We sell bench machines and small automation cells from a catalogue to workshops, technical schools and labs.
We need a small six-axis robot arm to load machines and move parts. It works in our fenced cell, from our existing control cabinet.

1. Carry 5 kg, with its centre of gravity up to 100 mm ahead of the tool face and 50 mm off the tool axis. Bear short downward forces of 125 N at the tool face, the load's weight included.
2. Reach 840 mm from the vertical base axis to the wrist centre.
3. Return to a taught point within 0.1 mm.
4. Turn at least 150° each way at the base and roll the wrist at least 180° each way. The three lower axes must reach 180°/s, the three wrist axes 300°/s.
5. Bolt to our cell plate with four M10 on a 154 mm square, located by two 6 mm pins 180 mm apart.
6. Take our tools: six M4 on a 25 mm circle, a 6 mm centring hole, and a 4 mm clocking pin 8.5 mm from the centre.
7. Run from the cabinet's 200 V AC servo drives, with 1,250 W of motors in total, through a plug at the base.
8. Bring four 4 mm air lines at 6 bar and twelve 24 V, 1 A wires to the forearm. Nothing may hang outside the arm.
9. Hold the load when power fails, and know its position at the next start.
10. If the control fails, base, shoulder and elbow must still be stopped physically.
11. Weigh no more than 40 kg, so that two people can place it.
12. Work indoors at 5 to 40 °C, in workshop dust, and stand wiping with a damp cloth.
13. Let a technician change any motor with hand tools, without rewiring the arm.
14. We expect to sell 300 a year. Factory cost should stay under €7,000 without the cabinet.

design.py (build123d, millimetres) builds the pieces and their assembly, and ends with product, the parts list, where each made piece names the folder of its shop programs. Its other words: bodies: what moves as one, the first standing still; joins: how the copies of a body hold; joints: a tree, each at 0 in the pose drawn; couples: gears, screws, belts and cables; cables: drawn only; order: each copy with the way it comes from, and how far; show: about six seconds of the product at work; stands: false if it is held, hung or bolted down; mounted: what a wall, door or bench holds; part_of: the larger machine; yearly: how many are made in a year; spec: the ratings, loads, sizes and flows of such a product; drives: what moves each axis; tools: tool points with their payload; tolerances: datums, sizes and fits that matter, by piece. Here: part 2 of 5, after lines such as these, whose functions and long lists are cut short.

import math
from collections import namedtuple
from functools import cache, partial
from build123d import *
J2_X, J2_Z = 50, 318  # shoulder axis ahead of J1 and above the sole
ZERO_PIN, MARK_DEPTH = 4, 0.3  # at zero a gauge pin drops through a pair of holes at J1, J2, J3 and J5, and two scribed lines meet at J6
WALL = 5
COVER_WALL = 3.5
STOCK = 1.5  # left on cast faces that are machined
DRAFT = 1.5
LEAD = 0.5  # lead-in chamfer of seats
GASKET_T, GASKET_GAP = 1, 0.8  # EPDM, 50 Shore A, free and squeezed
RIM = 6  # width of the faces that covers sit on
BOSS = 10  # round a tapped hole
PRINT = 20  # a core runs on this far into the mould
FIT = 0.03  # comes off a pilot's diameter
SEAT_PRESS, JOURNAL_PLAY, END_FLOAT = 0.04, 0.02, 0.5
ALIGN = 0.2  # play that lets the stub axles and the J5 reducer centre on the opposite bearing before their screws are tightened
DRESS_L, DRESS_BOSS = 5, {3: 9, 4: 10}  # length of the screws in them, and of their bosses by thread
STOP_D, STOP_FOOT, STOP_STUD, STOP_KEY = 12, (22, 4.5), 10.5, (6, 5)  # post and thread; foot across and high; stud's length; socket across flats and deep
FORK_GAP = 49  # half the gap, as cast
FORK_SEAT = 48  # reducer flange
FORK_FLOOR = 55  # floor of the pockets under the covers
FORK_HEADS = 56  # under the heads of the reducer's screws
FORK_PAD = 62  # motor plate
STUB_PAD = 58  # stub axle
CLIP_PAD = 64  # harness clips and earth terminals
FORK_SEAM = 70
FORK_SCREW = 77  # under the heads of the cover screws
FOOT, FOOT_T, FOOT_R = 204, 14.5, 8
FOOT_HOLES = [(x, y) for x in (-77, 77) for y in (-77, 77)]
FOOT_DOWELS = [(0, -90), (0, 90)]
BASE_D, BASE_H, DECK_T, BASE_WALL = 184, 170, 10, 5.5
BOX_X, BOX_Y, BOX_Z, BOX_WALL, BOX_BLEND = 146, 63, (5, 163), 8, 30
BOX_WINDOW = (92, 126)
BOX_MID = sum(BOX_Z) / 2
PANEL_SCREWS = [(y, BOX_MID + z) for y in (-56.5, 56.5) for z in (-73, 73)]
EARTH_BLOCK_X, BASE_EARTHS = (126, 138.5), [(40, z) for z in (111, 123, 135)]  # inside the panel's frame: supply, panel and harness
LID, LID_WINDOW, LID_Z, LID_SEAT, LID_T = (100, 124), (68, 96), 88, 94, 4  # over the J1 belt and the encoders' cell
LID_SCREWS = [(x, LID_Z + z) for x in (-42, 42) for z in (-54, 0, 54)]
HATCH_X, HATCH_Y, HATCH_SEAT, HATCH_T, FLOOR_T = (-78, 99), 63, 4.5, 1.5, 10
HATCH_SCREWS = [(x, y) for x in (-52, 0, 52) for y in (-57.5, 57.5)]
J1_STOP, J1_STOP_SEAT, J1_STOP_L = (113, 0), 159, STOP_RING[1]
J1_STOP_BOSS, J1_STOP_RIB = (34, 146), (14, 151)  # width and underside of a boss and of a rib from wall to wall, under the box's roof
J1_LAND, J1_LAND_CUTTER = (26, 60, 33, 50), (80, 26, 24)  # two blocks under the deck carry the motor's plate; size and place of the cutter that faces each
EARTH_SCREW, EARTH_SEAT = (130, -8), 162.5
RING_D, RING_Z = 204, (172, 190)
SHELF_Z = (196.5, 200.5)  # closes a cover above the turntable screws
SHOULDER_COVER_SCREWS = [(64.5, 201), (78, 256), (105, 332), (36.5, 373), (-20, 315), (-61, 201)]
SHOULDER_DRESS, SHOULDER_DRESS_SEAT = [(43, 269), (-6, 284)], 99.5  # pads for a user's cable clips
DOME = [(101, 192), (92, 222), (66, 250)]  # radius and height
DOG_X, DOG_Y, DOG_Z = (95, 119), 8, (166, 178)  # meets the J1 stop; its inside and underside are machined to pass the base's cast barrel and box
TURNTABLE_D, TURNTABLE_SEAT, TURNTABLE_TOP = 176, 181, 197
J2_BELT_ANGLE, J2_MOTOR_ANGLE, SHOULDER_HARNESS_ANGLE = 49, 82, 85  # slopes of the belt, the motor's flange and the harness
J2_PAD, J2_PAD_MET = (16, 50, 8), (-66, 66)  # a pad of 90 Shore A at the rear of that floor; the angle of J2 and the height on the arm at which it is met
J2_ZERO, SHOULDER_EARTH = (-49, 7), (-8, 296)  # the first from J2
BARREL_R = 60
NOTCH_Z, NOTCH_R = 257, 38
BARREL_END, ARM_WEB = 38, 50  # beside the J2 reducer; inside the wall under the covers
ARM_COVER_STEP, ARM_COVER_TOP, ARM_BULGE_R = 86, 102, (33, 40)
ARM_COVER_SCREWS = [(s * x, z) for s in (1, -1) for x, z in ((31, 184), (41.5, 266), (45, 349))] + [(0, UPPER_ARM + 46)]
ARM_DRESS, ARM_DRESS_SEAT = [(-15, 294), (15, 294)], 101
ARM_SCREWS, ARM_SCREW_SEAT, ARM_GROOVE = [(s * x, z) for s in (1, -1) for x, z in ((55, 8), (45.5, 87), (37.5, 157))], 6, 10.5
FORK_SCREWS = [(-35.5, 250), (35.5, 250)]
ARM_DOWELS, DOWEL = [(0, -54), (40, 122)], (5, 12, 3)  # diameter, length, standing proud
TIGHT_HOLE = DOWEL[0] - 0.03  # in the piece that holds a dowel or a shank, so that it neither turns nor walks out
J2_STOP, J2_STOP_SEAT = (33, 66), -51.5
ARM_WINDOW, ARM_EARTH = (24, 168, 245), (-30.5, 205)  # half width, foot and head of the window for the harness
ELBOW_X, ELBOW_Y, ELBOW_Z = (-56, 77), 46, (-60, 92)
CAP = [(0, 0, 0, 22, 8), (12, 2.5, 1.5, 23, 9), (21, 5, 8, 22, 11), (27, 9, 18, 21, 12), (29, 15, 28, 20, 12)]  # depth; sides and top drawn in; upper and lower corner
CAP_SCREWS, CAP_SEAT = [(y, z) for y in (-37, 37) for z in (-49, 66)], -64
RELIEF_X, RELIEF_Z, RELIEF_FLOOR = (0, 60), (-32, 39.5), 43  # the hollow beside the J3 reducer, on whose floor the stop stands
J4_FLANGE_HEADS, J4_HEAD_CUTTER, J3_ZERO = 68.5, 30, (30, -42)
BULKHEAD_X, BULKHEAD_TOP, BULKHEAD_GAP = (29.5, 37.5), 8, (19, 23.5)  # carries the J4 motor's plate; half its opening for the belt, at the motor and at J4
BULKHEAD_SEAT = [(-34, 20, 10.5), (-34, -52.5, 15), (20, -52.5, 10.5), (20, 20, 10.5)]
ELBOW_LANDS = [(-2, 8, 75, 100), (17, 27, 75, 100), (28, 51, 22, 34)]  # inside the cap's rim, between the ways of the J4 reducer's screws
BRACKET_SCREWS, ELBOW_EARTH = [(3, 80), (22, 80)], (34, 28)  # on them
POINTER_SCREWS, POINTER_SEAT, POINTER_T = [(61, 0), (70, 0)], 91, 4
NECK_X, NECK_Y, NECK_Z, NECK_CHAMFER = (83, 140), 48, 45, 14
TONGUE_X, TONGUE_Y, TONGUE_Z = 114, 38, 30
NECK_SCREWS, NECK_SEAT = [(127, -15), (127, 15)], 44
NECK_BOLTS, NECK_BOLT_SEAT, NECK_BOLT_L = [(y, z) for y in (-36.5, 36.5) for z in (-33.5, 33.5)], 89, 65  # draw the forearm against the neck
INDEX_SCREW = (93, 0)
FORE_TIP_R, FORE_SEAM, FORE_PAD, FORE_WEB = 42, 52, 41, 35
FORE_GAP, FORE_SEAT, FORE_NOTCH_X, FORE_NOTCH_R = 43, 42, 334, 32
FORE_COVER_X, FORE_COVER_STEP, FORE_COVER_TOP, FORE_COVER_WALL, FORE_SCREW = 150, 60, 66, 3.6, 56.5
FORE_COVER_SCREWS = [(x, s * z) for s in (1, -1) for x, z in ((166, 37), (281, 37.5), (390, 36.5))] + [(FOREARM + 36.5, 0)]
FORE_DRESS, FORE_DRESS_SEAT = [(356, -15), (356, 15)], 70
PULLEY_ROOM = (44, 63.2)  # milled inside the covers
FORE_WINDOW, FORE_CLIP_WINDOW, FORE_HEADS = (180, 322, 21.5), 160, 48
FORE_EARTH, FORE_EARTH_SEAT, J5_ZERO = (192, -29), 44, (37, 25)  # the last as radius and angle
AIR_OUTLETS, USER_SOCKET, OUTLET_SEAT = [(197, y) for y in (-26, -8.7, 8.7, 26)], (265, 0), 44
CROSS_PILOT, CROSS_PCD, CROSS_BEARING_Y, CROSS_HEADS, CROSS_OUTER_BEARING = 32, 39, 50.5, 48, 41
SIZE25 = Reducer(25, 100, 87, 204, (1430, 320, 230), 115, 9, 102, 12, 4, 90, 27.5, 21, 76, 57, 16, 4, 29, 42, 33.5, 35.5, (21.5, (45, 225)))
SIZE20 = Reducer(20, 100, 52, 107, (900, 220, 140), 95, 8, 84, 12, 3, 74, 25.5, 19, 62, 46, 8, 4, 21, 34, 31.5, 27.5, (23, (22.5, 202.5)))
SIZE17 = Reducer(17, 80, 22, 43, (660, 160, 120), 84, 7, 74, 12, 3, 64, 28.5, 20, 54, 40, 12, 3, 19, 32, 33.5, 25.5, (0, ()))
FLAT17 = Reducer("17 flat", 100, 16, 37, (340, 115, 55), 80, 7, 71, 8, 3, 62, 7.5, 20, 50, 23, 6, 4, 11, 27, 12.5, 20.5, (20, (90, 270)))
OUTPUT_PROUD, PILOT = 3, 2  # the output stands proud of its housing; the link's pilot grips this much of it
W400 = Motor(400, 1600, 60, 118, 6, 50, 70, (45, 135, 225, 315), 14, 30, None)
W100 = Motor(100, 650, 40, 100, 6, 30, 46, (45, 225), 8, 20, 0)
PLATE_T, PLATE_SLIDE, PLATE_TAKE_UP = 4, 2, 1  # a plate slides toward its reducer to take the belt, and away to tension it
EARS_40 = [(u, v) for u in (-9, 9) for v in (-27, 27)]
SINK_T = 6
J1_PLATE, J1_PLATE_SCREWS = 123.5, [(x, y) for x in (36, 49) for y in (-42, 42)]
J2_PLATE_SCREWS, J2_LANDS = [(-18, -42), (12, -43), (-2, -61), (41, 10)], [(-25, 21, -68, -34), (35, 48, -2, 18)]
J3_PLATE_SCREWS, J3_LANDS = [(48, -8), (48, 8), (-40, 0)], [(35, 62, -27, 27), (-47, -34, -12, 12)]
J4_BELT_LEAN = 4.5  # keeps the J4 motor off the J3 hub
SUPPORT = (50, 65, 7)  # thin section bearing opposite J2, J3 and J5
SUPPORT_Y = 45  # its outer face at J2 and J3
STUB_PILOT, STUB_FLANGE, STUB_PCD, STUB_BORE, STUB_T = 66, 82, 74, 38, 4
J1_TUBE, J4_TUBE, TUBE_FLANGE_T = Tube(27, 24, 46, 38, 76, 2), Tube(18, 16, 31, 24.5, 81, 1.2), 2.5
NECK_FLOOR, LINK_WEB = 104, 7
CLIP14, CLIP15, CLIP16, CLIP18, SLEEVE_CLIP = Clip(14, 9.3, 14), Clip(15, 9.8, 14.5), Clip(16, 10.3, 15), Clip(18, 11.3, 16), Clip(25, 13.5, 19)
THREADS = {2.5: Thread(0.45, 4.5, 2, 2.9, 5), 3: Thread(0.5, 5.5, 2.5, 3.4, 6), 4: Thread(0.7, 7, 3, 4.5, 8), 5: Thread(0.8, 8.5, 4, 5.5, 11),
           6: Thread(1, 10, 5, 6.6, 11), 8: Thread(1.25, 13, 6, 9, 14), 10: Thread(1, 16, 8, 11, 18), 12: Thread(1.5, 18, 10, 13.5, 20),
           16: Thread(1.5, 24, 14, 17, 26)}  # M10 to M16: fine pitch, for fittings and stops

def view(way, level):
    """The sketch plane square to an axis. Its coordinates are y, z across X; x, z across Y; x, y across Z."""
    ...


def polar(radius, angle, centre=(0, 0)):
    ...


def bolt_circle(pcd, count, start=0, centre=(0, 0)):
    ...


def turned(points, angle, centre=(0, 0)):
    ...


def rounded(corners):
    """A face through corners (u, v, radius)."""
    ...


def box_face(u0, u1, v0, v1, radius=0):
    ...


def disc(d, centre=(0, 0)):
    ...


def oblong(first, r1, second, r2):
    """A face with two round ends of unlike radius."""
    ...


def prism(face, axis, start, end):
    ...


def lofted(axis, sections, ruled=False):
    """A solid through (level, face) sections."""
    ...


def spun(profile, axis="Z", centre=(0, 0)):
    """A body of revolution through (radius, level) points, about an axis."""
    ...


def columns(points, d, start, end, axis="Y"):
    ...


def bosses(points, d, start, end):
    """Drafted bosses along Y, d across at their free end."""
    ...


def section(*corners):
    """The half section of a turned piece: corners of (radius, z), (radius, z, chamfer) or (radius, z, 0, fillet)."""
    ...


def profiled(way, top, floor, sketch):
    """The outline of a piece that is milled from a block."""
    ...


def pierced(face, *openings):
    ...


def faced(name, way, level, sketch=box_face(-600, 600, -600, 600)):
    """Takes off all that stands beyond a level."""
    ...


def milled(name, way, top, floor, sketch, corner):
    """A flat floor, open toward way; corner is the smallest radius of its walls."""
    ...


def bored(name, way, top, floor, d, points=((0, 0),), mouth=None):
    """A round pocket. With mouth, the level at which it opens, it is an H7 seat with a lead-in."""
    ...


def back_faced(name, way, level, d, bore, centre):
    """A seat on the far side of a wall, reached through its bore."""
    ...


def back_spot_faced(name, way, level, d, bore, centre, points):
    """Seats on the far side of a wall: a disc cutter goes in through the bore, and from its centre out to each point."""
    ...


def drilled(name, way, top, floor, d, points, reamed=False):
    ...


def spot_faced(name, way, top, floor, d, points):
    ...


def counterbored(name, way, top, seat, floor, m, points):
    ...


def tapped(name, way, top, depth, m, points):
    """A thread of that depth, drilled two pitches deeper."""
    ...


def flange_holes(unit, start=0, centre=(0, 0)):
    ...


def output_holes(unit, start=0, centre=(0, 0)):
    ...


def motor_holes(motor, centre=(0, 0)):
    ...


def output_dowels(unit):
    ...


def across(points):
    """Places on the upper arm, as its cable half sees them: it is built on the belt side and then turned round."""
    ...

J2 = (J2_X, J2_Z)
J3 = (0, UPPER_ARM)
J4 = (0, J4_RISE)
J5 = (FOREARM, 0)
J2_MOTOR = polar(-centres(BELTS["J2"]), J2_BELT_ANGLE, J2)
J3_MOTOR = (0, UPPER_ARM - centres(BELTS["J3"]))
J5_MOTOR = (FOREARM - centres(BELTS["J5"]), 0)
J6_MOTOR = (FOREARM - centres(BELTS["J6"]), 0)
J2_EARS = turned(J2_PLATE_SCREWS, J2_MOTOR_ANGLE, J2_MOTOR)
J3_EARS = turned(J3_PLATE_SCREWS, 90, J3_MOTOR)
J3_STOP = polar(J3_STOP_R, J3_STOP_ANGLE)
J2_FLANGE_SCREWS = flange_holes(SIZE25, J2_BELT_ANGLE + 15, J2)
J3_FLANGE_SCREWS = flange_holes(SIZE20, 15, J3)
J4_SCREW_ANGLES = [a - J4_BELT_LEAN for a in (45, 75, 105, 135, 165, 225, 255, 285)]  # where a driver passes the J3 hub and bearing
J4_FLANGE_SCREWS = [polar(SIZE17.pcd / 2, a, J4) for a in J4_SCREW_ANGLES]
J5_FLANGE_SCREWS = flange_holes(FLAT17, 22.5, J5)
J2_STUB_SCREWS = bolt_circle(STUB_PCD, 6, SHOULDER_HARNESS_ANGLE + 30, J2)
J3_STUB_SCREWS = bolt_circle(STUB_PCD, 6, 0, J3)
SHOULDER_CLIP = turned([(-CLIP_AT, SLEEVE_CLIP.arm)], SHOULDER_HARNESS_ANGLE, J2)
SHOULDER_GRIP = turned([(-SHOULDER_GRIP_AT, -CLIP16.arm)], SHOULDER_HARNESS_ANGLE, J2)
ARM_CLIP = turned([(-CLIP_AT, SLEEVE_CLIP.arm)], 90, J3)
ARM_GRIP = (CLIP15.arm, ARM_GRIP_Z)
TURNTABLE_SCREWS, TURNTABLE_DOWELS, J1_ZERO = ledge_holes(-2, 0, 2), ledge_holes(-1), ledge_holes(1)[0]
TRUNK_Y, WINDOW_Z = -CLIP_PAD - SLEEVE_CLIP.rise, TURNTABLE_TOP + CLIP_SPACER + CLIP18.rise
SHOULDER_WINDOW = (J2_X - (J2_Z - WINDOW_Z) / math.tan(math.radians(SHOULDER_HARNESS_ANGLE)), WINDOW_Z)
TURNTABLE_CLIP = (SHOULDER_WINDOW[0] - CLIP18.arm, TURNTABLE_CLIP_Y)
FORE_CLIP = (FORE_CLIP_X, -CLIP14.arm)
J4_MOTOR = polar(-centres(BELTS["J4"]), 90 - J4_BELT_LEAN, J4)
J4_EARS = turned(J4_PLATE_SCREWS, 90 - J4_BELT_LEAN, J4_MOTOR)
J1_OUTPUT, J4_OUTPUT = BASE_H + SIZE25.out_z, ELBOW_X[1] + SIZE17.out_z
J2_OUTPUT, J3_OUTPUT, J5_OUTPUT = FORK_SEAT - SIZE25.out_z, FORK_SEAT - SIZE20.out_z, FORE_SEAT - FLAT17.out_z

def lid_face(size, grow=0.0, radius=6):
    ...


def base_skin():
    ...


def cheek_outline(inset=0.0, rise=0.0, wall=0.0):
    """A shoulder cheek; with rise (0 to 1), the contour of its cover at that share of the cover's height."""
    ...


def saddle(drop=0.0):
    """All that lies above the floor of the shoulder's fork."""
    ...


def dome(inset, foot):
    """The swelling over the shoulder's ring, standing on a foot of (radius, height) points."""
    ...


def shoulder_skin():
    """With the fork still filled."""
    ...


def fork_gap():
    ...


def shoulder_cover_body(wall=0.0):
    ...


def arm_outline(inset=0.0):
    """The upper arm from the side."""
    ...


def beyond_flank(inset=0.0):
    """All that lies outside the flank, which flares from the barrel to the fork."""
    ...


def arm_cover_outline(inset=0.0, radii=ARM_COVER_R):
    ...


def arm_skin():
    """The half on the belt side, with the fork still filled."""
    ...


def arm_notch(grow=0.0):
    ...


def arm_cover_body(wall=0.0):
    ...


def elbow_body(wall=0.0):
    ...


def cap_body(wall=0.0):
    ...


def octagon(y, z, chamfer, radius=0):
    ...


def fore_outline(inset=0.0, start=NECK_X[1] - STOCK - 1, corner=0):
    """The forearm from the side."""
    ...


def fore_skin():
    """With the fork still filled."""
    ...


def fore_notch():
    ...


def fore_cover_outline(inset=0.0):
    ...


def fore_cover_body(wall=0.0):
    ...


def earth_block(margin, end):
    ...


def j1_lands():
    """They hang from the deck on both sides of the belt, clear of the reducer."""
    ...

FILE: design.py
@cache
def base_core():
    r, deck, wide, high = BASE_D / 2 - BASE_WALL, BASE_H - DECK_T, BOX_WINDOW[0] / 2, BOX_WINDOW[1] / 2
    front, rear, side = HATCH_X[0] + 8, HATCH_X[1] - 5, HATCH_Y - 13
    with BuildPart() as core:
        add(spun([(0, FLOOR_T), (r - 4, FLOOR_T), (r, FLOOR_T + 4), (r, deck - 4), (r - 4, deck), (0, deck)]))
        add(prism(box_face(WALL - BOX_Y, BOX_Y - WALL, BOX_Z[0] + WALL + 1, BOX_Z[1] - WALL, 6), "X", 30, BOX_X - BOX_WALL))
        add(prism(box_face(-wide, wide, BOX_MID - high, BOX_MID + high, 6), "X", BOX_X - PRINT, BOX_X + PRINT))
        add(prism(rounded([(front, -side, 30), (rear, -side, 8), (rear, side, 8), (front, side, 30)]), "Z", -PRINT, PRINT))
        add([prism(lid_face(LID, -WALL), "Y", BOX_Y - WALL - 2, LID_SEAT - BOX_WALL), prism(lid_face(LID_WINDOW), "Y", LID_SEAT - PRINT, LID_SEAT + PRINT)])
        add(columns([J1_STOP], *J1_STOP_BOSS, BASE_H, "Z") + columns([EARTH_SCREW], BOSS + 4, EARTH_SEAT - 14, BASE_H, "Z"), mode=Mode.SUBTRACT)
        add(prism(box_face(J1_STOP[0] - J1_STOP_RIB[0] / 2, J1_STOP[0] + J1_STOP_RIB[0] / 2, J1_STOP_RIB[1], BASE_H, 3), "Y", -BOX_Y, BOX_Y), mode=Mode.SUBTRACT)
        add(j1_lands(), mode=Mode.SUBTRACT)
        add(prism(earth_block(6, BOX_Y), "X", EARTH_BLOCK_X[0], EARTH_BLOCK_X[1] + STOCK), mode=Mode.SUBTRACT)
    return core.part


def stop_seat(name, way, top, seat, depth, centre):
    bored(name, way, top, seat, STOP_FOOT[0], [centre])
    tapped(name, way, seat, depth, STOP_D, [centre])


def make_base():
    with BuildPart() as base:
        add(base_skin())
        add(base_core(), mode=Mode.SUBTRACT)
        faced("sole", "-Z", 0)
        milled("hatch recess", "-Z", 0, HATCH_SEAT, box_face(*HATCH_X, -HATCH_Y, HATCH_Y, 9), 9)
        tapped("hatch screws", "-Z", HATCH_SEAT, 8, 3, HATCH_SCREWS)
        drilled("anchor bolts", "-Z", 0, FOOT_T + 3, THREADS[10].clear, FOOT_HOLES)
        drilled("locating pins", "-Z", 0, 8, 6, FOOT_DOWELS, reamed=True)
        faced("deck", "+Z", BASE_H)
        bored("J1 reducer seat", "+Z", BASE_H, BASE_H - DECK_T - 1, SIZE25.body, mouth=BASE_H)
        tapped("J1 reducer screws", "+Z", BASE_H, DECK_T + 2, 4, flange_holes(SIZE25))
        spot_faced("anchor washers", "+Z", FOOT_T + 6, FOOT_T, 22, FOOT_HOLES)
        drilled("J1 zero pin", "+Z", BASE_H, BASE_H - 5, ZERO_PIN, turned([J1_ZERO], 180), reamed=True)
        cutter, x, y = J1_LAND_CUTTER
        back_spot_faced("lands for the motor plate", "+Z", J1_PLATE + SINK_T, cutter, SIZE25.body, (0, 0), [(x, y), (x, -y)])
        tapped("motor plate screws", "-Z", J1_PLATE + SINK_T, 8.5, 4, J1_PLATE_SCREWS)
        stop_seat("J1 stop", "+Z", BOX_Z[1] + 3, J1_STOP_SEAT, J1_STOP_SEAT - J1_STOP_BOSS[1] + 3.5, J1_STOP)
        spot_faced("earth pad", "+Z", EARTH_SEAT + 3, EARTH_SEAT, 12, [EARTH_SCREW])
        tapped("earth screw", "+Z", EARTH_SEAT, 10, 4, [EARTH_SCREW])
        faced("panel face", "+X", BOX_X)
        tapped("panel screws", "+X", BOX_X, BOX_WALL + 2, 4, PANEL_SCREWS)
        milled("earth block", "+X", BOX_X, EARTH_BLOCK_X[1], earth_block(9, BOX_WINDOW[0] / 2 + 1), 4.5)
        tapped("earth terminals", "+X", EARTH_BLOCK_X[1], 8, 4, BASE_EARTHS)
        faced("lid face", "+Y", LID_SEAT, box_face(-LID[0], LID[0], FOOT_T + 7, BASE_H))
        tapped("lid screws", "+Y", LID_SEAT, BOX_WALL + 2, 4, LID_SCREWS)
    return base.part


# ================================================================ shoulder
def motor_window(centre, angle):
    """Passes a 60 mm motor as it slides to tension its belt."""
    return oblong(polar(0.5 - PLATE_TAKE_UP, angle, centre), W400.frame / 2 + 3, polar(PLATE_SLIDE - 0.5, angle, centre), W400.frame / 2 + 3)


def side_pocket(outline, side, pads):
    """The room under a cover, less its pads of (points, diameter, level as cast)."""
    pocket = prism(outline, "Y", side * FORK_FLOOR, side * (FORK_SEAM + PRINT))
    return pocket.cut(*(c for points, d, level in pads for c in columns(points, d, side * FORK_GAP, side * level)))


def lands(limits, motor, angle, grow=0.0):
    """For a motor's plate, as seen from that motor."""
    return [Pos(*motor) * Rot(0, 0, angle) * box_face(u0 - grow, u1 + grow, v0 - grow, v1 + grow, 3 + grow) for u0, u1, v0, v1 in limits]


@cache
def j2_pad_place():
    """Under the pad. Its face lies flat against the upper arm's back at the end of the swing."""
    angle, height = J2_PAD_MET
    low, high = (Edge.make_line((0, z), (-2 * BARREL_R, z)).intersect(arm_outline()).vertices().sort_by(Axis.X)[0].center() for z in (height - J2_PAD[0] / 2, height + J2_PAD[0] / 2))
    middle, along = (low + high) / 2, high - low
    face = Plane((middle.X, 0, middle.Y), (along.X, 0, along.Y), (along.Y, 0, -along.X))
    return Pos(J2_X, 0, J2_Z) * Rot(0, angle, 0) * Location(face) * Pos(0, 0, -J2_PAD[2])


def j2_pad_block(margin, low, high, outward=0):
    half_long, half_wide = J2_PAD[0] / 2 + margin, J2_PAD[1] / 2 + margin
    return j2_pad_place() * prism(box_face(-half_long, half_long + outward, -half_wide, half_wide, 2), "Z", low, high)


@cache
def shoulder_core():
    outline = (cheek_outline(RIM) & box_face(-120, 120, SHELF_Z[1] - 1.5, 400)).face()
    rim = (SHOULDER_COVER_SCREWS, BOSS, FORK_SEAM + 2 * PRINT)
    clip_pads = [([*SHOULDER_CLIP, SHOULDER_EARTH], BOSS, CLIP_PAD + STOCK), (SHOULDER_GRIP, BOSS, -TRUNK_Y - CLIP16.rise + STOCK)]
    with BuildPart() as core:
        add(dome(WALL, [(0, RING_Z[0] - PRINT), (80, RING_Z[0] - PRINT), (80, TURNTABLE_SEAT + WALL - 0.5), (DOME[0][0] - WALL - 3, TURNTABLE_SEAT + WALL - 0.5)]))
        add(prism(cheek_outline(WALL - 0.5), "Y", -FORK_GAP - 5, FORK_GAP + 5))
        add(prism(box_face(-120, 120, 100, 400), "Y", -FORK_GAP + 0.5, FORK_GAP - 0.5), mode=Mode.INTERSECT)
        add([prism(saddle(WALL), "Y", -FORK_SEAM, FORK_SEAM), j2_pad_block(WALL + 1, -WALL - 2, J2_PAD[2])], mode=Mode.SUBTRACT)
        add(spun([(0, RING_Z[0] - PRINT), (68, RING_Z[0] - PRINT), (68, RING_Z[1]), (46, TURNTABLE_TOP + 3), (0, TURNTABLE_TOP + 3)]))
        add(side_pocket(outline, 1, [rim, ([J2], SIZE25.pcd + 7, FORK_HEADS + STOCK)]))
        add([prism(land, "Y", FORK_FLOOR - 1, FORK_PAD + STOCK) for land in lands(J2_LANDS, J2_MOTOR, J2_MOTOR_ANGLE)], mode=Mode.SUBTRACT)
        add(side_pocket(outline, -1, [rim, ([J2], STUB_FLANGE + 2, STUB_PAD + STOCK), *clip_pads]))
        add(prism(motor_window(J2_MOTOR, J2_BELT_ANGLE), "Y", FORK_GAP - 1, FORK_FLOOR + 1))
        add(prism(oblong(J2_MOTOR, W400.frame / 2 + 5, SHOULDER_WINDOW, 14), "Y", 1 - FORK_GAP, -1 - FORK_FLOOR))
    return core.part


@cache
def shoulder_gap():
    """The core between the cheeks; it leaves a pad for the J2 reducer, and a bed for the rubber pad."""
    return (fork_gap() - columns([J2], SIZE25.od + 1, FORK_SEAT - STOCK, FORK_SEAM)).fuse(j2_pad_block(1, 0, J2_PAD[2] + 2, WALL))


def stub_seat(way, centre, screws):
    """The side of a fork that faces the reducer."""
    side = int(way[0] + "1")
    bored("stub axle pad", way, side * FORK_SEAM, side * STUB_PAD, STUB_FLANGE + 3, [centre])
    bored("stub axle seat", way, side * STUB_PAD, side * FORK_SEAT, STUB_PILOT, [centre], mouth=side * STUB_PAD)
    tapped("stub axle screws", way, side * STUB_PAD, STUB_PAD - FORK_GAP + 2, 4, screws)


def screw_pads(name, way, level, m, points, d=BOSS + 4):
    """Bosses, faced to a level and tapped."""
    side = int(way[0] + "1")
    spot_faced(name + " pad", way, level + side * 3, level, d, points)
    tapped(name + " screw", way, level, 2 * m + 1, m, points)


def motor_screw_room(centre, angle, belt_angle, floor):
    spot_faced("room for the motor screws", "+Y", FORK_PAD, floor, BOSS + 1, turned(motor_holes(W400), angle, polar(PLATE_SLIDE / 4, belt_angle, centre)))


def make_shoulder():
    with BuildPart() as shoulder:
        add(shoulder_skin())
        add([shoulder_core(), shoulder_gap()], mode=Mode.SUBTRACT)
        faced("underside of the dog", "-Z", DOG_Z[0], box_face(0, DOG_X[1] + 5, -2 * DOG_Y, 2 * DOG_Y))
        bored("gap over the deck", "-Z", DOG_Z[0] - 5, RING_Z[0], 2 * DOG_X[0])
        bored("turntable seat", "-Z", RING_Z[0], TURNTABLE_SEAT, TURNTABLE_D, mouth=RING_Z[0])
        drilled("turntable screws", "-Z", TURNTABLE_SEAT, RING_Z[1] + 3, THREADS[6].clear, TURNTABLE_SCREWS)
        drilled("turntable dowels", "-Z", TURNTABLE_SEAT, RING_Z[1] + 2, DOWEL[0], TURNTABLE_DOWELS, reamed=True)
        drilled("J1 zero pin", "-Z", TURNTABLE_SEAT, RING_Z[1] + 2, ZERO_PIN, [J1_ZERO], reamed=True)
        for way, side in (("+Y", 1), ("-Y", -1)):
            milled("ledge", way, side * (RING_D / 2 + 1), side * FORK_SEAM, box_face(-95, 95, RING_Z[1], RING_Z[1] + 40, 9), 9)
            faced("cover face", way, side * FORK_SEAM, box_face(-200, 200, RING_Z[1] + 10, 500))
            tapped("cover screws", way, side * FORK_SEAM, 8.5, 4, SHOULDER_COVER_SCREWS)
        bored("J2 reducer seat", "+Y", FORK_HEADS + 3, FORK_SEAT - 3, SIZE25.body, [J2], mouth=FORK_HEADS + STOCK)
        back_faced("J2 reducer pad", "+Y", FORK_SEAT, SIZE25.od + 3, SIZE25.body, J2)
        counterbored("J2 reducer screws", "+Y", FORK_HEADS + 3, FORK_HEADS, FORK_SEAT - 1, 4, J2_FLANGE_SCREWS)
        for land in lands(J2_LANDS, J2_MOTOR, J2_MOTOR_ANGLE, 1.5):
            milled("land for the motor plate", "+Y", FORK_PAD + 3, FORK_PAD, land, 4.5)
        motor_screw_room(J2_MOTOR, J2_MOTOR_ANGLE, J2_BELT_ANGLE, FORK_GAP + 2)
        tapped("motor plate screws", "+Y", FORK_PAD, 8.5, 4, J2_EARS)
        stub_seat("-Y", J2, J2_STUB_SCREWS)
        screw_pads("sleeve clip", "-Y", -CLIP_PAD, 5, SHOULDER_CLIP)
        screw_pads("harness clip", "-Y", TRUNK_Y + CLIP16.rise, 5, SHOULDER_GRIP)
        screw_pads("earth", "-Y", -CLIP_PAD, 4, [SHOULDER_EARTH])
        drilled("J2 zero pin", "-Y", -FORK_FLOOR, 1 - FORK_SEAT, ZERO_PIN, turned([J2_ZERO], 0, J2), reamed=True)
    return shoulder.part


# ================================================================ upper arm; both halves are built on the belt side
def arm_room(screw_boss):
    room = prism(arm_outline(WALL + 0.7), "Y", -PRINT, ARM_WEB) - beyond_flank(WALL) - arm_notch(WALL - 0.5) - prism(box_face(-70, 70, NOTCH_Z + 25, 500), "Y", -30, 70)
    return room.cut(*columns(ARM_SCREWS, screw_boss, -30, 70), *columns(FORK_SCREWS, BOSS + 1, -30, 70), *columns([(s * x, z) for x, z in ARM_DOWELS for s in (1, -1)], BOSS + 2, -30, 70))


@cache
def arm_drive_skin():
    """With an open groove down to each screw that joins the halves."""
    grooves = [lofted("Y", [(y, oblong((x, z), r, (x + math.copysign(20, x), z), r + 2)) for y, r in ((ARM_SCREW_SEAT + STOCK, ARM_GROOVE / 2), (FORK_SEAM, ARM_GROOVE / 2 + 1.3))]) for x, z in ARM_SCREWS]
    return arm_skin().cut(*grooves)


def reducer_ways(grow=0.0):
    """Two steps in the back of the barrel's end, as (outline, floor). By them the closed arm slides over the J2 reducer."""
    steps = ((SIZE25.od / 2 + 1.5, BARREL_END), (SIZE25.body / 2 + 1, J2_OUTPUT + PILOT))
    return [(box_face(-BARREL_R - PRINT, 9, -half - grow, half + grow, 9), floor - grow) for half, floor in steps]


@cache
def arm_drive_core():
    web = J2_OUTPUT - LINK_WEB - 1
    hub = spun([(0, web), (BARREL_R - 3, web), (BARREL_R - 3, BARREL_END - WALL), (BARREL_R + 10, BARREL_END - WALL), (BARREL_R + 10, FORK_SEAM), (0, FORK_SEAM)], "Y")
    pads = [(ARM_COVER_SCREWS, BOSS, FORK_SEAM + 2 * PRINT), ([J3], SIZE20.pcd + 4, FORK_HEADS + STOCK), (FORK_SCREWS, BOSS + 4, FORK_HEADS + STOCK)]
    with BuildPart() as core:
        add(arm_room(ARM_GROOVE + 2 * WALL))
        add([hub, *(prism(outline, "Y", floor, FORK_SEAM) for outline, floor in reducer_ways(WALL))], mode=Mode.SUBTRACT)
        add(columns([(J2_STOP[0], J2_STOP[1])], BOSS + 4, -70, J2_STOP_SEAT + 14, "X"), mode=Mode.SUBTRACT)
        add(side_pocket(arm_cover_outline(RIM), 1, pads))
        add([prism(land, "Y", FORK_FLOOR - 1, FORK_PAD + STOCK) for land in lands(J3_LANDS, J3_MOTOR, 90)], mode=Mode.SUBTRACT)
        add(prism(motor_window(J3_MOTOR, 90), "Y", ARM_WEB - 1, FORK_FLOOR + 1))
    return core.part


@cache
def arm_drive_gap():
    return arm_notch() - columns([J3], SIZE20.od + 1, FORK_SEAT - STOCK, FORK_SEAM)


def harness_window(flare):
    half, foot, head = ARM_WINDOW
    return rounded([(-half, foot - flare, half - 2), (half, foot - flare, half - 2), (half, head, half / 2), (-half, head, half / 2)])


@cache
def arm_cable_core():
    grip_pad, (lug,) = -TRUNK_Y - CLIP15.rise + STOCK, across([ARM_GRIP])
    pads = [(ARM_COVER_SCREWS, BOSS, FORK_SEAM + 2 * PRINT), ([J3], STUB_FLANGE + 2, STUB_PAD + STOCK), (across([*ARM_CLIP, ARM_EARTH]), BOSS + 2, CLIP_PAD + STOCK)]
    with BuildPart() as core:
        add(arm_room(BOSS + 1))
        add(columns([(0, 0)], SUPPORT[1] + 2 * WALL + 2, SUPPORT_Y - SUPPORT[2] - 3, FORK_SEAM), mode=Mode.SUBTRACT)
        add(side_pocket(arm_cover_outline(RIM), 1, pads))
        add(lofted("Y", [(ARM_WEB - 5, harness_window(4)), (FORK_FLOOR + 1, harness_window(0))], ruled=True))
        add(prism(oblong(lug, BOSS / 2 + 1, (-ARM_WINDOW[0] - 4, lug[1]), BOSS / 2 + 2), "Y", ARM_WEB + 1, grip_pad), mode=Mode.SUBTRACT)
    return core.part


def output_seat(way, unit, level, centre=(0, 0), top=0):
    """Where a link bolts to a reducer's output: room for the housing, then the pilot."""
    side = int(way[0] + "1")
    bored("room for the reducer", way, top, level + side * PILOT, unit.body + 3, [centre])
    bored("output pilot", way, level + side * PILOT, level, unit.out_d, [centre], mouth=level + side * PILOT)


def support_seat(way, top, face, floor, centre=(0, 0)):
    """For a thin section bearing whose outer side lies at face."""
    seat = face - int(way[0] + "1") * SUPPORT[2]
    bored("bearing seat", way, top, seat, SUPPORT[1] - SEAT_PRESS, [centre], mouth=face)
    bored("bearing shoulder", way, seat, floor, SUPPORT[1] - 4.5, [centre])


def make_upper_arm_drive_half():
    with BuildPart() as half:
        add(arm_drive_skin())
        add([arm_drive_core(), arm_drive_gap()], mode=Mode.SUBTRACT)
        faced("cover face", "+Y", FORK_SEAM)
        tapped("cover screws", "+Y", FORK_SEAM, 8.5, 4, ARM_COVER_SCREWS)
        bored("barrel end", "+Y", FORK_SEAT, BARREL_END, 2 * BARREL_R + 8)
        output_seat("+Y", SIZE25, J2_OUTPUT, top=BARREL_END)
        for (outline, floor), top in zip(reducer_ways(), (FORK_SEAT, BARREL_END)):
            milled("way in for the J2 reducer", "+Y", top, floor, outline, 9)
        bored("centre hole", "+Y", J2_OUTPUT, J2_OUTPUT - 9, SIZE25.bore + 1)
        drilled("J2 output screws", "+Y", J2_OUTPUT, J2_OUTPUT - 11, THREADS[4].clear, output_holes(SIZE25))
        drilled("J2 output dowels", "+Y", J2_OUTPUT, J2_OUTPUT - 10, TIGHT_HOLE, output_dowels(SIZE25), reamed=True)
        spot_faced("joining screws", "+Y", ARM_SCREW_SEAT + 3, ARM_SCREW_SEAT, 9, ARM_SCREWS)
        spot_faced("fork screws", "+Y", FORK_SEAM, FORK_HEADS, 10, FORK_SCREWS)
        counterbored("J3 reducer screws", "+Y", FORK_HEADS + 3, FORK_HEADS, FORK_SEAT - 2, 3, J3_FLANGE_SCREWS)
        motor_screw_room(J3_MOTOR, 90, 90, FORK_SEAT - 2)
        for land in lands(J3_LANDS, J3_MOTOR, 90, 1.5):
            milled("land for the motor plate", "+Y", FORK_PAD + 3, FORK_PAD, land, 4.5)
        tapped("motor plate screws", "+Y", FORK_PAD, 8.5, 4, J3_EARS)
        faced("joint face", "-Y", 0)
        bored("under the J2 output screws", "-Y", J2_OUTPUT - 10, J2_OUTPUT - LINK_WEB, SIZE25.out_pcd + 10)
        drilled("joining screws", "-Y", 0, ARM_SCREW_SEAT + 1, THREADS[5].clear, ARM_SCREWS)
        drilled("fork screws", "-Y", 0, FORK_HEADS / 2, THREADS[5].clear, FORK_SCREWS)
        drilled("fork screws", "+Y", FORK_HEADS, FORK_HEADS / 2 - 2, THREADS[5].clear, FORK_SCREWS)
        drilled("dowels", "-Y", 0, DOWEL[1] - DOWEL[2], TIGHT_HOLE, ARM_DOWELS, reamed=True)
        bored("J3 reducer pad", "-Y", FORK_SEAT - 3, FORK_SEAT, SIZE20.od + 3, [J3])
        bored("J3 reducer seat", "-Y", FORK_SEAT, FORK_HEADS + 2, SIZE20.body, [J3], mouth=FORK_SEAT)
        spot_faced("J2 buffer", "-X", J2_STOP_SEAT - 6, J2_STOP_SEAT, 11, [J2_STOP])
        tapped("J2 buffer", "-X", J2_STOP_SEAT, 8, 4, [J2_STOP])
    return half.part


def make_upper_arm_cable_half():
    with BuildPart() as half:
        add(arm_skin())
        add([arm_cable_core(), arm_notch()], mode=Mode.SUBTRACT)
        faced("cover face", "+Y", FORK_SEAM)
        tapped("cover screws", "+Y", FORK_SEAM, 8.5, 4, ARM_COVER_SCREWS)
        support_seat("+Y", SUPPORT_Y + 1, SUPPORT_Y, SUPPORT_Y - 11)
        drilled("ways for the J2 output screws", "+Y", SUPPORT_Y - SUPPORT[2], SUPPORT_Y - 11, THREADS[4].head + 0.5, output_holes(SIZE25))
        drilled("J2 zero pin", "+Y", SUPPORT_Y, SUPPORT_Y - 7, ZERO_PIN, across([J2_ZERO]), reamed=True)
        stub_seat("+Y", J3, J3_STUB_SCREWS)
        screw_pads("sleeve clip", "+Y", CLIP_PAD, 5, across(ARM_CLIP))
        screw_pads("harness clip", "+Y", -TRUNK_Y - CLIP15.rise, 5, across([ARM_GRIP]), BOSS + 8)
        screw_pads("earth", "+Y", CLIP_PAD, 4, across([ARM_EARTH]))
        drilled("J3 zero pin", "+Y", FORK_FLOOR, FORK_SEAT - 1, ZERO_PIN, across(turned([J3_ZERO], 0, J3)), reamed=True)
        faced("joint face", "-Y", 0)
        tapped("joining screws", "-Y", 0, 12, 5, ARM_SCREWS + FORK_SCREWS)
        drilled("dowels", "-Y", 0, DOWEL[2] + 2, DOWEL[0], across(ARM_DOWELS), reamed=True)
    return half.part


# ================================================================ elbow
def relief(grow=0.0):
    return box_face(RELIEF_X[0] - grow, RELIEF_X[1] + grow, RELIEF_Z[0] - grow, RELIEF_Z[1] + grow, 3 + grow)


def bulkhead():
    """Across the elbow's belly. The belt passes through it on the motor's pulley, and is hooked over the reducer's in the open space above it."""
    opening = oblong(polar(-PLATE_TAKE_UP, 90 - J4_BELT_LEAN, J4_MOTOR), BULKHEAD_GAP[0], J4, BULKHEAD_GAP[1])
    return prism(pierced(box_face(-ELBOW_Y, ELBOW_Y, ELBOW_Z[0], BULKHEAD_TOP), [opening]), "X", BULKHEAD_X[0] - STOCK, BULKHEAD_X[1])


@cache
def elbow_core():
    web, floor = J3_OUTPUT - LINK_WEB - 1, FORK_SEAT - SIZE20.flange - 1 - WALL
    hub = spun([(0, web), (SIZE20.body / 2 + 5, web), (SIZE20.body / 2 + 5, floor), (SIZE20.od / 2 + 6, floor), (SIZE20.od / 2 + 6, ELBOW_Y), (0, ELBOW_Y)], "Y")
    with BuildPart() as core:
        add(elbow_body(WALL))
        add(hub, mode=Mode.SUBTRACT)
        add(columns([(0, 0)], SUPPORT[1] + 2 * WALL + 2, -ELBOW_Y, SUPPORT[2] + 3 - SUPPORT_Y), mode=Mode.SUBTRACT)
        add(columns(CAP_SCREWS, BOSS + 2, ELBOW_X[0] - 2 * PRINT, ELBOW_X[0] + 14, "X"), mode=Mode.SUBTRACT)
        add([bulkhead(), *(prism(box_face(*land, 4), "X", ELBOW_X[0] - 2 * PRINT, ELBOW_X[0] + 13) for land in ELBOW_LANDS)], mode=Mode.SUBTRACT)
        add([prism(relief(WALL - 1), "Y", RELIEF_FLOOR - WALL, ELBOW_Y), *columns([J3_ZERO], BOSS + 2, -ELBOW_Y, 11 - ELBOW_Y)], mode=Mode.SUBTRACT)
        add(columns([J3_STOP], STOP_FOOT[0] + WALL, RELIEF_FLOOR - STOP_STUD - 4, ELBOW_Y)[0] - columns([J4], SIZE17.body + 2, 0, ELBOW_X[1], "X"), mode=Mode.SUBTRACT)
        add(columns(POINTER_SCREWS[:1], BOSS + 4, POINTER_SEAT - 10, ELBOW_Z[1], "Z"), mode=Mode.SUBTRACT)
    return core.part

def make_elbow_block():
    front = ELBOW_X[1]
    with BuildPart() as block:
        add(elbow_body())
        add(elbow_core(), mode=Mode.SUBTRACT)
        faced("cap face", "-X", ELBOW_X[0])
        tapped("cap screws", "-X", ELBOW_X[0], 9.5, 4, CAP_SCREWS)
        tapped("bracket and earth screws", "-X", ELBOW_X[0], 9.5, 4, [*BRACKET_SCREWS, ELBOW_EARTH])
        milled("land for the motor plate", "-X", BULKHEAD_X[0] - 2 * STOCK, BULKHEAD_X[0], rounded(BULKHEAD_SEAT), 10.5)
        spot_faced("room for a motor screw's tip", "-X", BULKHEAD_X[0], BULKHEAD_X[0] + 1.5, BOSS, turned(motor_holes(W100)[1:], 90 - J4_BELT_LEAN, J4_MOTOR))
        tapped("motor plate screws", "-X", BULKHEAD_X[0], BULKHEAD_X[1] - BULKHEAD_X[0] + 2, 4, J4_EARS)
        faced("J4 reducer face", "+X", front)
        bored("J4 reducer seat", "+X", front, front - 11, SIZE17.body, [J4], mouth=front)
        reach = (SIZE17.pcd + THREADS[3].sink + 1 - J4_HEAD_CUTTER) / 2
        back_spot_faced("under the J4 reducer screws", "+X", J4_FLANGE_HEADS, J4_HEAD_CUTTER, SIZE17.body, J4, [polar(reach, a, J4) for a in J4_SCREW_ANGLES])
        drilled("J4 reducer screws", "+X", front, J4_FLANGE_HEADS - 1, THREADS[3].clear, J4_FLANGE_SCREWS)
        milled("relief", "+Y", ELBOW_Y + 1, RELIEF_FLOOR, relief(), 3)
        bored("room for the flange", "+Y", ELBOW_Y + 1, FORK_SEAT - SIZE20.flange - 1, SIZE20.od + 3)
        output_seat("+Y", SIZE20, J3_OUTPUT, top=FORK_SEAT - SIZE20.flange - 1)
        bored("centre hole", "+Y", J3_OUTPUT, J3_OUTPUT - 9, SIZE20.bore + 1)
        drilled("J3 output screws", "+Y", J3_OUTPUT, J3_OUTPUT - 9, THREADS[4].clear, output_holes(SIZE20))
        drilled("J3 output dowels", "+Y", J3_OUTPUT, J3_OUTPUT - 10, TIGHT_HOLE, output_dowels(SIZE20), reamed=True)
        stop_seat("J3 stop", "+Y", ELBOW_Y + 1, RELIEF_FLOOR, STOP_STUD + 7, J3_STOP)
        drilled("J3 zero pin", "-Y", -ELBOW_Y, 6 - ELBOW_Y, ZERO_PIN, [J3_ZERO], reamed=True)
        support_seat("-Y", -ELBOW_Y - 1, -SUPPORT_Y, 11 - SUPPORT_Y)
        spot_faced("under the J3 output screws", "-Y", J3_OUTPUT - 10, J3_OUTPUT - LINK_WEB, THREADS[4].sink, output_holes(SIZE20))
        milled("pointer seat", "+Z", ELBOW_Z[1] + 1, POINTER_SEAT, box_face(POINTER_SCREWS[0][0] - 7, front + 12, -9, 9, 4), 4)
        tapped("pointer screws", "+Z", POINTER_SEAT, 7, 3, POINTER_SCREWS)
    return block.part


# ================================================================ forearm
def plate_40_outline(grow=0.0, back=0.0, ahead=0.0):
    half, (u, v) = W100.frame / 2 + 1 + grow, EARS_40[-1]
    corners = [(half, half, 6), (u + 7 + grow / 2, v + 6 + grow, 6)]
    return rounded([(su * (a + (ahead if su > 0 else back)), sv * b, r) for su, sv, way in ((1, 1, 1), (-1, 1, -1), (-1, -1, 1), (1, -1, -1)) for a, b, r in corners[::way]])


@cache
def fore_core():
    start, end, high = FORE_WINDOW
    with BuildPart() as core:
        add(prism((fore_outline(WALL, corner=6) & box_face(0, FORE_NOTCH_X - WALL, -60, 60)).face(), "Y", -FORE_WEB, FORE_WEB))
        add(columns(NECK_BOLTS, BOSS + 1, TONGUE_X, NECK_BOLT_SEAT + NECK_BOLT_L + 7, "X"), mode=Mode.SUBTRACT)
        add(prism(box_face(9 - TONGUE_Y, TONGUE_Y - 9, 7 - TONGUE_Z, TONGUE_Z - 7, 10), "X", TONGUE_X - PRINT, start))
        add([prism(box_face(start, end, -high, high, 3), "Y", 0, FORE_SEAM), prism(box_face(FORE_CLIP_WINDOW, end, -high, high, 3), "Y", -FORE_SEAM, 0)])
        pocket = (fore_cover_outline(RIM - 1) & box_face(0, FORE_NOTCH_X, -60, 60)).face().cut(*(disc(BOSS - 1, p) for p in FORE_COVER_SCREWS)).face()
        add([prism(pocket, "Y", side * (FORE_PAD + 1), side * (FORE_SEAM + PRINT)) for side in (1, -1)])
        add(columns([FORE_EARTH], BOSS + 1, -FORE_PAD, -FORE_EARTH_SEAT - STOCK), mode=Mode.SUBTRACT)
    return core.part


@cache
def fore_gap():
    """The core in the fork; it leaves pads for the J5 reducer and for the bearing that faces it. The first slopes at 45 degrees, so that facing leaves it no sharp edge."""
    r, cast, root = FLAT17.od / 2, FORE_SEAT - STOCK, FORE_SEAT + STOCK
    return fore_notch().cut(spun([(0, cast), (r - STOCK, cast), (r + STOCK, root), (0, root)], "Y", J5), *columns([J5], SUPPORT[1] + 2 * WALL, -FORE_SEAM, -FORE_SEAT))


def make_forearm():
    root = NECK_X[1]
    with BuildPart() as forearm:
        add(fore_skin())
        add([fore_core(), fore_gap()], mode=Mode.SUBTRACT)
        for way, side, motor in (("+Y", 1, J5_MOTOR), ("-Y", -1, J6_MOTOR)):
            faced("cover face", way, side * FORE_SEAM)
            tapped("cover screws", way, side * FORE_SEAM, 6.5, 3, FORE_COVER_SCREWS)
            milled("motor plate seat", way, side * FORE_SEAM, side * FORE_PAD, Pos(*motor) * plate_40_outline(0.5, 1.5 * PLATE_TAKE_UP, PLATE_SLIDE), 6)
            tapped("motor plate screws", way, side * FORE_PAD, FORE_PAD - FORE_WEB + 2, 4, turned(EARS_40, 0, motor))
            milled("tongue", way, side * FORE_SEAM, side * (TONGUE_Y - FIT), box_face(TONGUE_X - 6, root, -60, 60, 9), 9)
            tapped("neck screws", way, side * (TONGUE_Y - FIT), 12, 5, NECK_SCREWS)
        for way, side in (("+Z", 1), ("-Z", -1)):
            milled("tongue", way, side * (NECK_Z + 5), side * (TONGUE_Z - FIT), box_face(TONGUE_X - 6, root, -60, 60, 9), 9)
        tapped("neck bolts", "-X", root, NECK_BOLT_SEAT + NECK_BOLT_L + 1.5 - root, 5, NECK_BOLTS)
        bored("J5 reducer seat", "+Y", FORE_SEAM, FORE_SEAT - 2, FLAT17.body + ALIGN, [J5], mouth=FORE_SEAM)
        back_faced("J5 reducer pad", "+Y", FORE_SEAT, FLAT17.od + 3, FLAT17.body, J5)
        counterbored("J5 reducer screws", "+Y", FORE_SEAM, FORE_HEADS, FORE_SEAT - 1, 3, J5_FLANGE_SCREWS)
        support_seat("-Y", -FORE_SEAM, -CROSS_BEARING_Y, 1 - FORE_SEAT, J5)
        drilled("J5 zero pin", "-Y", -FORE_SEAM, 1 - FORE_SEAT, ZERO_PIN, [polar(*J5_ZERO, J5)], reamed=True)
        spot_faced("earth pad", "-Y", -FORE_EARTH_SEAT - 3, -FORE_EARTH_SEAT, BOSS + 3, [FORE_EARTH])
        tapped("earth screw", "-Y", -FORE_EARTH_SEAT, FORE_EARTH_SEAT - FORE_WEB + 2, 4, [FORE_EARTH])
        tapped("clip post", "+Y", FORE_PAD + 1, FORE_PAD - FORE_WEB + 3, 5, [FORE_CLIP])
        spot_faced("air outlets", "+Z", NECK_Z + 1, OUTLET_SEAT, 16, AIR_OUTLETS)
        tapped("air outlets", "+Z", OUTLET_SEAT, WALL + 2, 10, AIR_OUTLETS)
        spot_faced("user socket", "+Z", NECK_Z + 1, OUTLET_SEAT, 22, [USER_SOCKET])
        tapped("user socket", "+Z", OUTLET_SEAT, WALL + 3, 16, [USER_SOCKET])
    return forearm.part


# ================================================================ covers
@cache
def shoulder_cover_skin():
    foot = RING_Z[1] + GASKET_GAP
    return shoulder_cover_body() & lofted("Y", [(y, box_face(-150, 150, foot + (y - FORK_SEAM) * math.tan(math.radians(DRAFT)), 450)) for y in (55, 110)], ruled=True)


@cache
def shoulder_belt_cover_skin():
    return shoulder_cover_skin().fuse(*bosses(SHOULDER_DRESS, BOSS - 1, SHOULDER_DRESS_SEAT - 6, SHOULDER_DRESS_SEAT + STOCK))


@cache
def shoulder_cover_core(dress=()):
    shelf = prism(box_face(-120, 120, *SHELF_Z), "Y", 55, 110)
    return shoulder_cover_body(COVER_WALL).cut(shelf, *bosses(SHOULDER_COVER_SCREWS, BOSS + 3, 110, 55), *bosses(dress, BOSS, 110, SHOULDER_DRESS_SEAT - DRESS_BOSS[4]))


def cover_fixing(way, seam, seat, top, m, screws, outline=None):
    """The rim that lies on the gasket, and the sunk screws. With the cover's outline, their heads sit in scallops that open toward it."""
    faced("rim", ("-" if way[0] == "+" else "+") + way[1], seam)
    if outline is None:
        spot_faced("screw heads", way, top, seat, THREADS[m].sink, screws)
    for screw in screws if outline else ():
        outward = (outline.outer_wire().closest_points(screw)[0] - Vector(screw)).normalized()
        milled("scallop", way, top, seat, oblong(screw, THREADS[m].sink / 2, tuple(Vector(screw) + outward * BOSS)[:2], THREADS[m].sink / 2 + 1), THREADS[m].sink / 2)
    drilled("fixing screws", way, seat, seam - int(way[0] + "1"), THREADS[m].clear, screws)


def dress_holes(way, seat, m, points):
    spot_faced("clip screws", way, seat + 3, seat, 2 * m + 2, points)
    tapped("clip screws", way, seat, DRESS_L + 1.5 * THREADS[m].pitch, m, points)


def make_shoulder_belt_cover():
    with BuildPart() as cover:
        add(shoulder_belt_cover_skin())
        add(shoulder_cover_core(tuple(SHOULDER_DRESS)), mode=Mode.SUBTRACT)
        cover_fixing("+Y", FORK_SEAM + GASKET_GAP, FORK_SCREW, 100, 4, SHOULDER_COVER_SCREWS, cheek_outline())
        dress_holes("+Y", SHOULDER_DRESS_SEAT, 4, SHOULDER_DRESS)
    return cover.part


def make_shoulder_cable_cover():
    with BuildPart() as cover:
        add(shoulder_cover_skin().mirror(Plane.XZ))
        add(shoulder_cover_core().mirror(Plane.XZ), mode=Mode.SUBTRACT)
        cover_fixing("-Y", -FORK_SEAM - GASKET_GAP, -FORK_SCREW, -100, 4, SHOULDER_COVER_SCREWS, cheek_outline())
    return cover.part


@cache
def arm_cover_core():
    return arm_cover_body(COVER_WALL).cut(*bosses(ARM_COVER_SCREWS, BOSS + 3, ARM_COVER_STEP, 55), *bosses(ARM_DRESS, BOSS, 110, ARM_DRESS_SEAT - DRESS_BOSS[4]))


def make_upper_arm_cover():
    with BuildPart() as cover:
        add(arm_cover_body())
        add(arm_cover_core(), mode=Mode.SUBTRACT)
        cover_fixing("+Y", FORK_SEAM + GASKET_GAP, FORK_SCREW, ARM_COVER_STEP + 4, 4, ARM_COVER_SCREWS, arm_cover_outline())
        dress_holes("+Y", ARM_DRESS_SEAT, 4, ARM_DRESS)
    return cover.part


def cap_scallops(start, r):
    """From each screw out through the nearest corner, widening toward the back."""
    end = ELBOW_X[0] - CAP[-1][0] - 2 * STOCK
    return [lofted("X", [(x, oblong((y, z), radius, (y + math.copysign(20, y), z + (8 if z > 0 else -20)), radius + 1)) for x, radius in ((start, r), (end, r + 0.8))]) for y, z in CAP_SCREWS]


@cache
def cap_skin():
    return cap_body().cut(*cap_scallops(CAP_SEAT - STOCK, BOSS / 2))


@cache
def cap_core():
    return cap_body(COVER_WALL).cut(*cap_scallops(ELBOW_X[0] + BOSS, BOSS / 2 + COVER_WALL - 0.3))


def make_elbow_cap():
    with BuildPart() as cap:
        add(cap_skin())
        add(cap_core(), mode=Mode.SUBTRACT)
        cover_fixing("-X", ELBOW_X[0] - GASKET_GAP, CAP_SEAT, ELBOW_X[0] - CAP[-1][0] - 2, 4, CAP_SCREWS)
    return cap.part


@cache
def fore_cover_skin():
    return fore_cover_body().fuse(*bosses(FORE_DRESS, BOSS - 3, FORE_COVER_TOP - 2, FORE_DRESS_SEAT + STOCK))


@cache
def fore_cover_core():
    return fore_cover_body(FORE_COVER_WALL).cut(*bosses(FORE_COVER_SCREWS, BOSS + 1, 70, 40), *bosses(FORE_DRESS, BOSS - 2, 70, FORE_DRESS_SEAT - DRESS_BOSS[3]))


def make_forearm_cover():
    with BuildPart() as cover:
        add(fore_cover_skin())
        add(fore_cover_core(), mode=Mode.SUBTRACT)
        cover_fixing("+Y", FORE_SEAM + GASKET_GAP, FORE_SCREW, FORE_COVER_TOP, 3, FORE_COVER_SCREWS, fore_cover_outline())
        dress_holes("+Y", FORE_DRESS_SEAT, 3, FORE_DRESS)
        bored("room for the pulleys", "-Y", FORE_SEAM + GASKET_GAP, PULLEY_ROOM[1], PULLEY_ROOM[0], [J5, J5_MOTOR, J6_MOTOR])
    return cover.part


# ================================================================ milled and turned pieces
def make_neck():
    rear, front = NECK_X
    with BuildPart() as neck:
        extrude(view("X", rear) * profiled("+X", front, rear, octagon(NECK_Y, NECK_Z, NECK_CHAMFER, 4)), front - rear, dir=(1, 0, 0))
        milled("socket for the forearm", "+X", front, NECK_FLOOR, box_face(-TONGUE_Y, TONGUE_Y, -TONGUE_Z, TONGUE_Z, 9), 9)
        milled("lead-in", "+X", front, front - 3.5, box_face(-TONGUE_Y - 1.5, TONGUE_Y + 1.5, -TONGUE_Z - 1.5, TONGUE_Z + 1.5, 4.5), 4.5)
        bored("room for the flange screws", "-X", rear, ELBOW_X[1] + SIZE17.flange + 4, SIZE17.od + 2)
        output_seat("-X", SIZE17, J4_OUTPUT, top=ELBOW_X[1] + SIZE17.flange + 4)
        drilled("cable tube", "-X", J4_OUTPUT, NECK_FLOOR + 1, J4_TUBE.od + 0.5, [(0, 0)])
        drilled("J4 output screws", "-X", J4_OUTPUT, NECK_FLOOR + 1, THREADS[3].clear, output_holes(SIZE17))
        tapped("cable tube screws", "-X", J4_OUTPUT, LINK_WEB + 1.5, 3, bolt_circle(J4_TUBE.pcd, 3, 15))
        spot_faced("forearm bolts", "-X", rear, NECK_BOLT_SEAT, THREADS[5].head + 0.5, NECK_BOLTS)
        drilled("forearm bolts", "-X", NECK_BOLT_SEAT, (rear + front) / 2 + 4, THREADS[5].clear, NECK_BOLTS)
        drilled("forearm bolts", "+X", front, (rear + front) / 2 + 2, THREADS[5].clear, NECK_BOLTS)
        for way, side in (("+Y", 1), ("-Y", -1)):
            counterbored("forearm screws", way, side * NECK_Y, side * NECK_SEAT, side * (TONGUE_Y - 1), 5, NECK_SCREWS)
        tapped("index screw", "-Z", -NECK_Z, 7.5, 4, [INDEX_SCREW])
    return neck.part


def make_turntable():
    rim, low, heads, housing = TURNTABLE_D / 2 - 2 * FIT, RING_Z[0], BASE_H + SIZE25.flange + 5.5, J1_OUTPUT - PILOT
    flange, body, pilot, hole = SIZE25.od / 2 + 1.5, SIZE25.body / 2 + 1.5, SIZE25.out_d / 2, J1_TUBE.od / 2 + 0.25
    with BuildPart() as turntable:
        revolve(section((flange, low, LEAD), (rim, low, LEAD), (rim, TURNTABLE_SEAT, 1), (flange + WALL, TURNTABLE_SEAT), (flange + WALL, housing - 1), (pilot + 9, TURNTABLE_TOP),
                        (hole, TURNTABLE_TOP), (hole, J1_OUTPUT), (pilot, J1_OUTPUT), (pilot, housing, LEAD), (body, housing), (body, heads, LEAD), (flange, heads)), Axis.Z)
        drilled("J1 output screws", "+Z", TURNTABLE_TOP, J1_OUTPUT - 1, THREADS[4].clear, output_holes(SIZE25))
        tapped("cable tube screws", "+Z", TURNTABLE_TOP, 7.5, 3, bolt_circle(J1_TUBE.pcd, 3, 15))
        tapped("shoulder screws", "+Z", TURNTABLE_SEAT, 11.5, 6, TURNTABLE_SCREWS)
        drilled("J1 output dowels", "+Z", TURNTABLE_TOP, J1_OUTPUT - 1, TIGHT_HOLE, output_dowels(SIZE25), reamed=True)
        drilled("shoulder dowels", "+Z", TURNTABLE_SEAT, low - 1, TIGHT_HOLE, TURNTABLE_DOWELS, reamed=True)
        drilled("J1 zero pin", "+Z", TURNTABLE_SEAT, low - 1, ZERO_PIN, [J1_ZERO], reamed=True)
        tapped("harness clip", "+Z", TURNTABLE_TOP, TURNTABLE_TOP - housing + 2, 5, [TURNTABLE_CLIP])
    return turntable.part


def make_stub_axle():
    """Its flange lies on z = 0."""
    wall, shoulder, pilot, bore = FORK_GAP - STUB_PAD, SUPPORT_Y + END_FLOAT - STUB_PAD, (STUB_PILOT - ALIGN) / 2, STUB_BORE / 2
    journal, end = (SUPPORT[0] - JOURNAL_PLAY) / 2, shoulder - SUPPORT[2] - 2 * END_FLOAT
    with BuildPart() as stub:
        revolve(section((bore, end, 1.5), (journal, end, LEAD), (journal, shoulder), (journal + 2, shoulder), (journal + 2, wall), (pilot, wall, LEAD), (pilot, 0),
                        (STUB_FLANGE / 2, 0), (STUB_FLANGE / 2, STUB_T, LEAD), (bore, STUB_T, 2)), Axis.Z)
        drilled("fixing screws", "+Z", STUB_T, -1, THREADS[4].clear, bolt_circle(STUB_PCD, 6))
    return stub.part
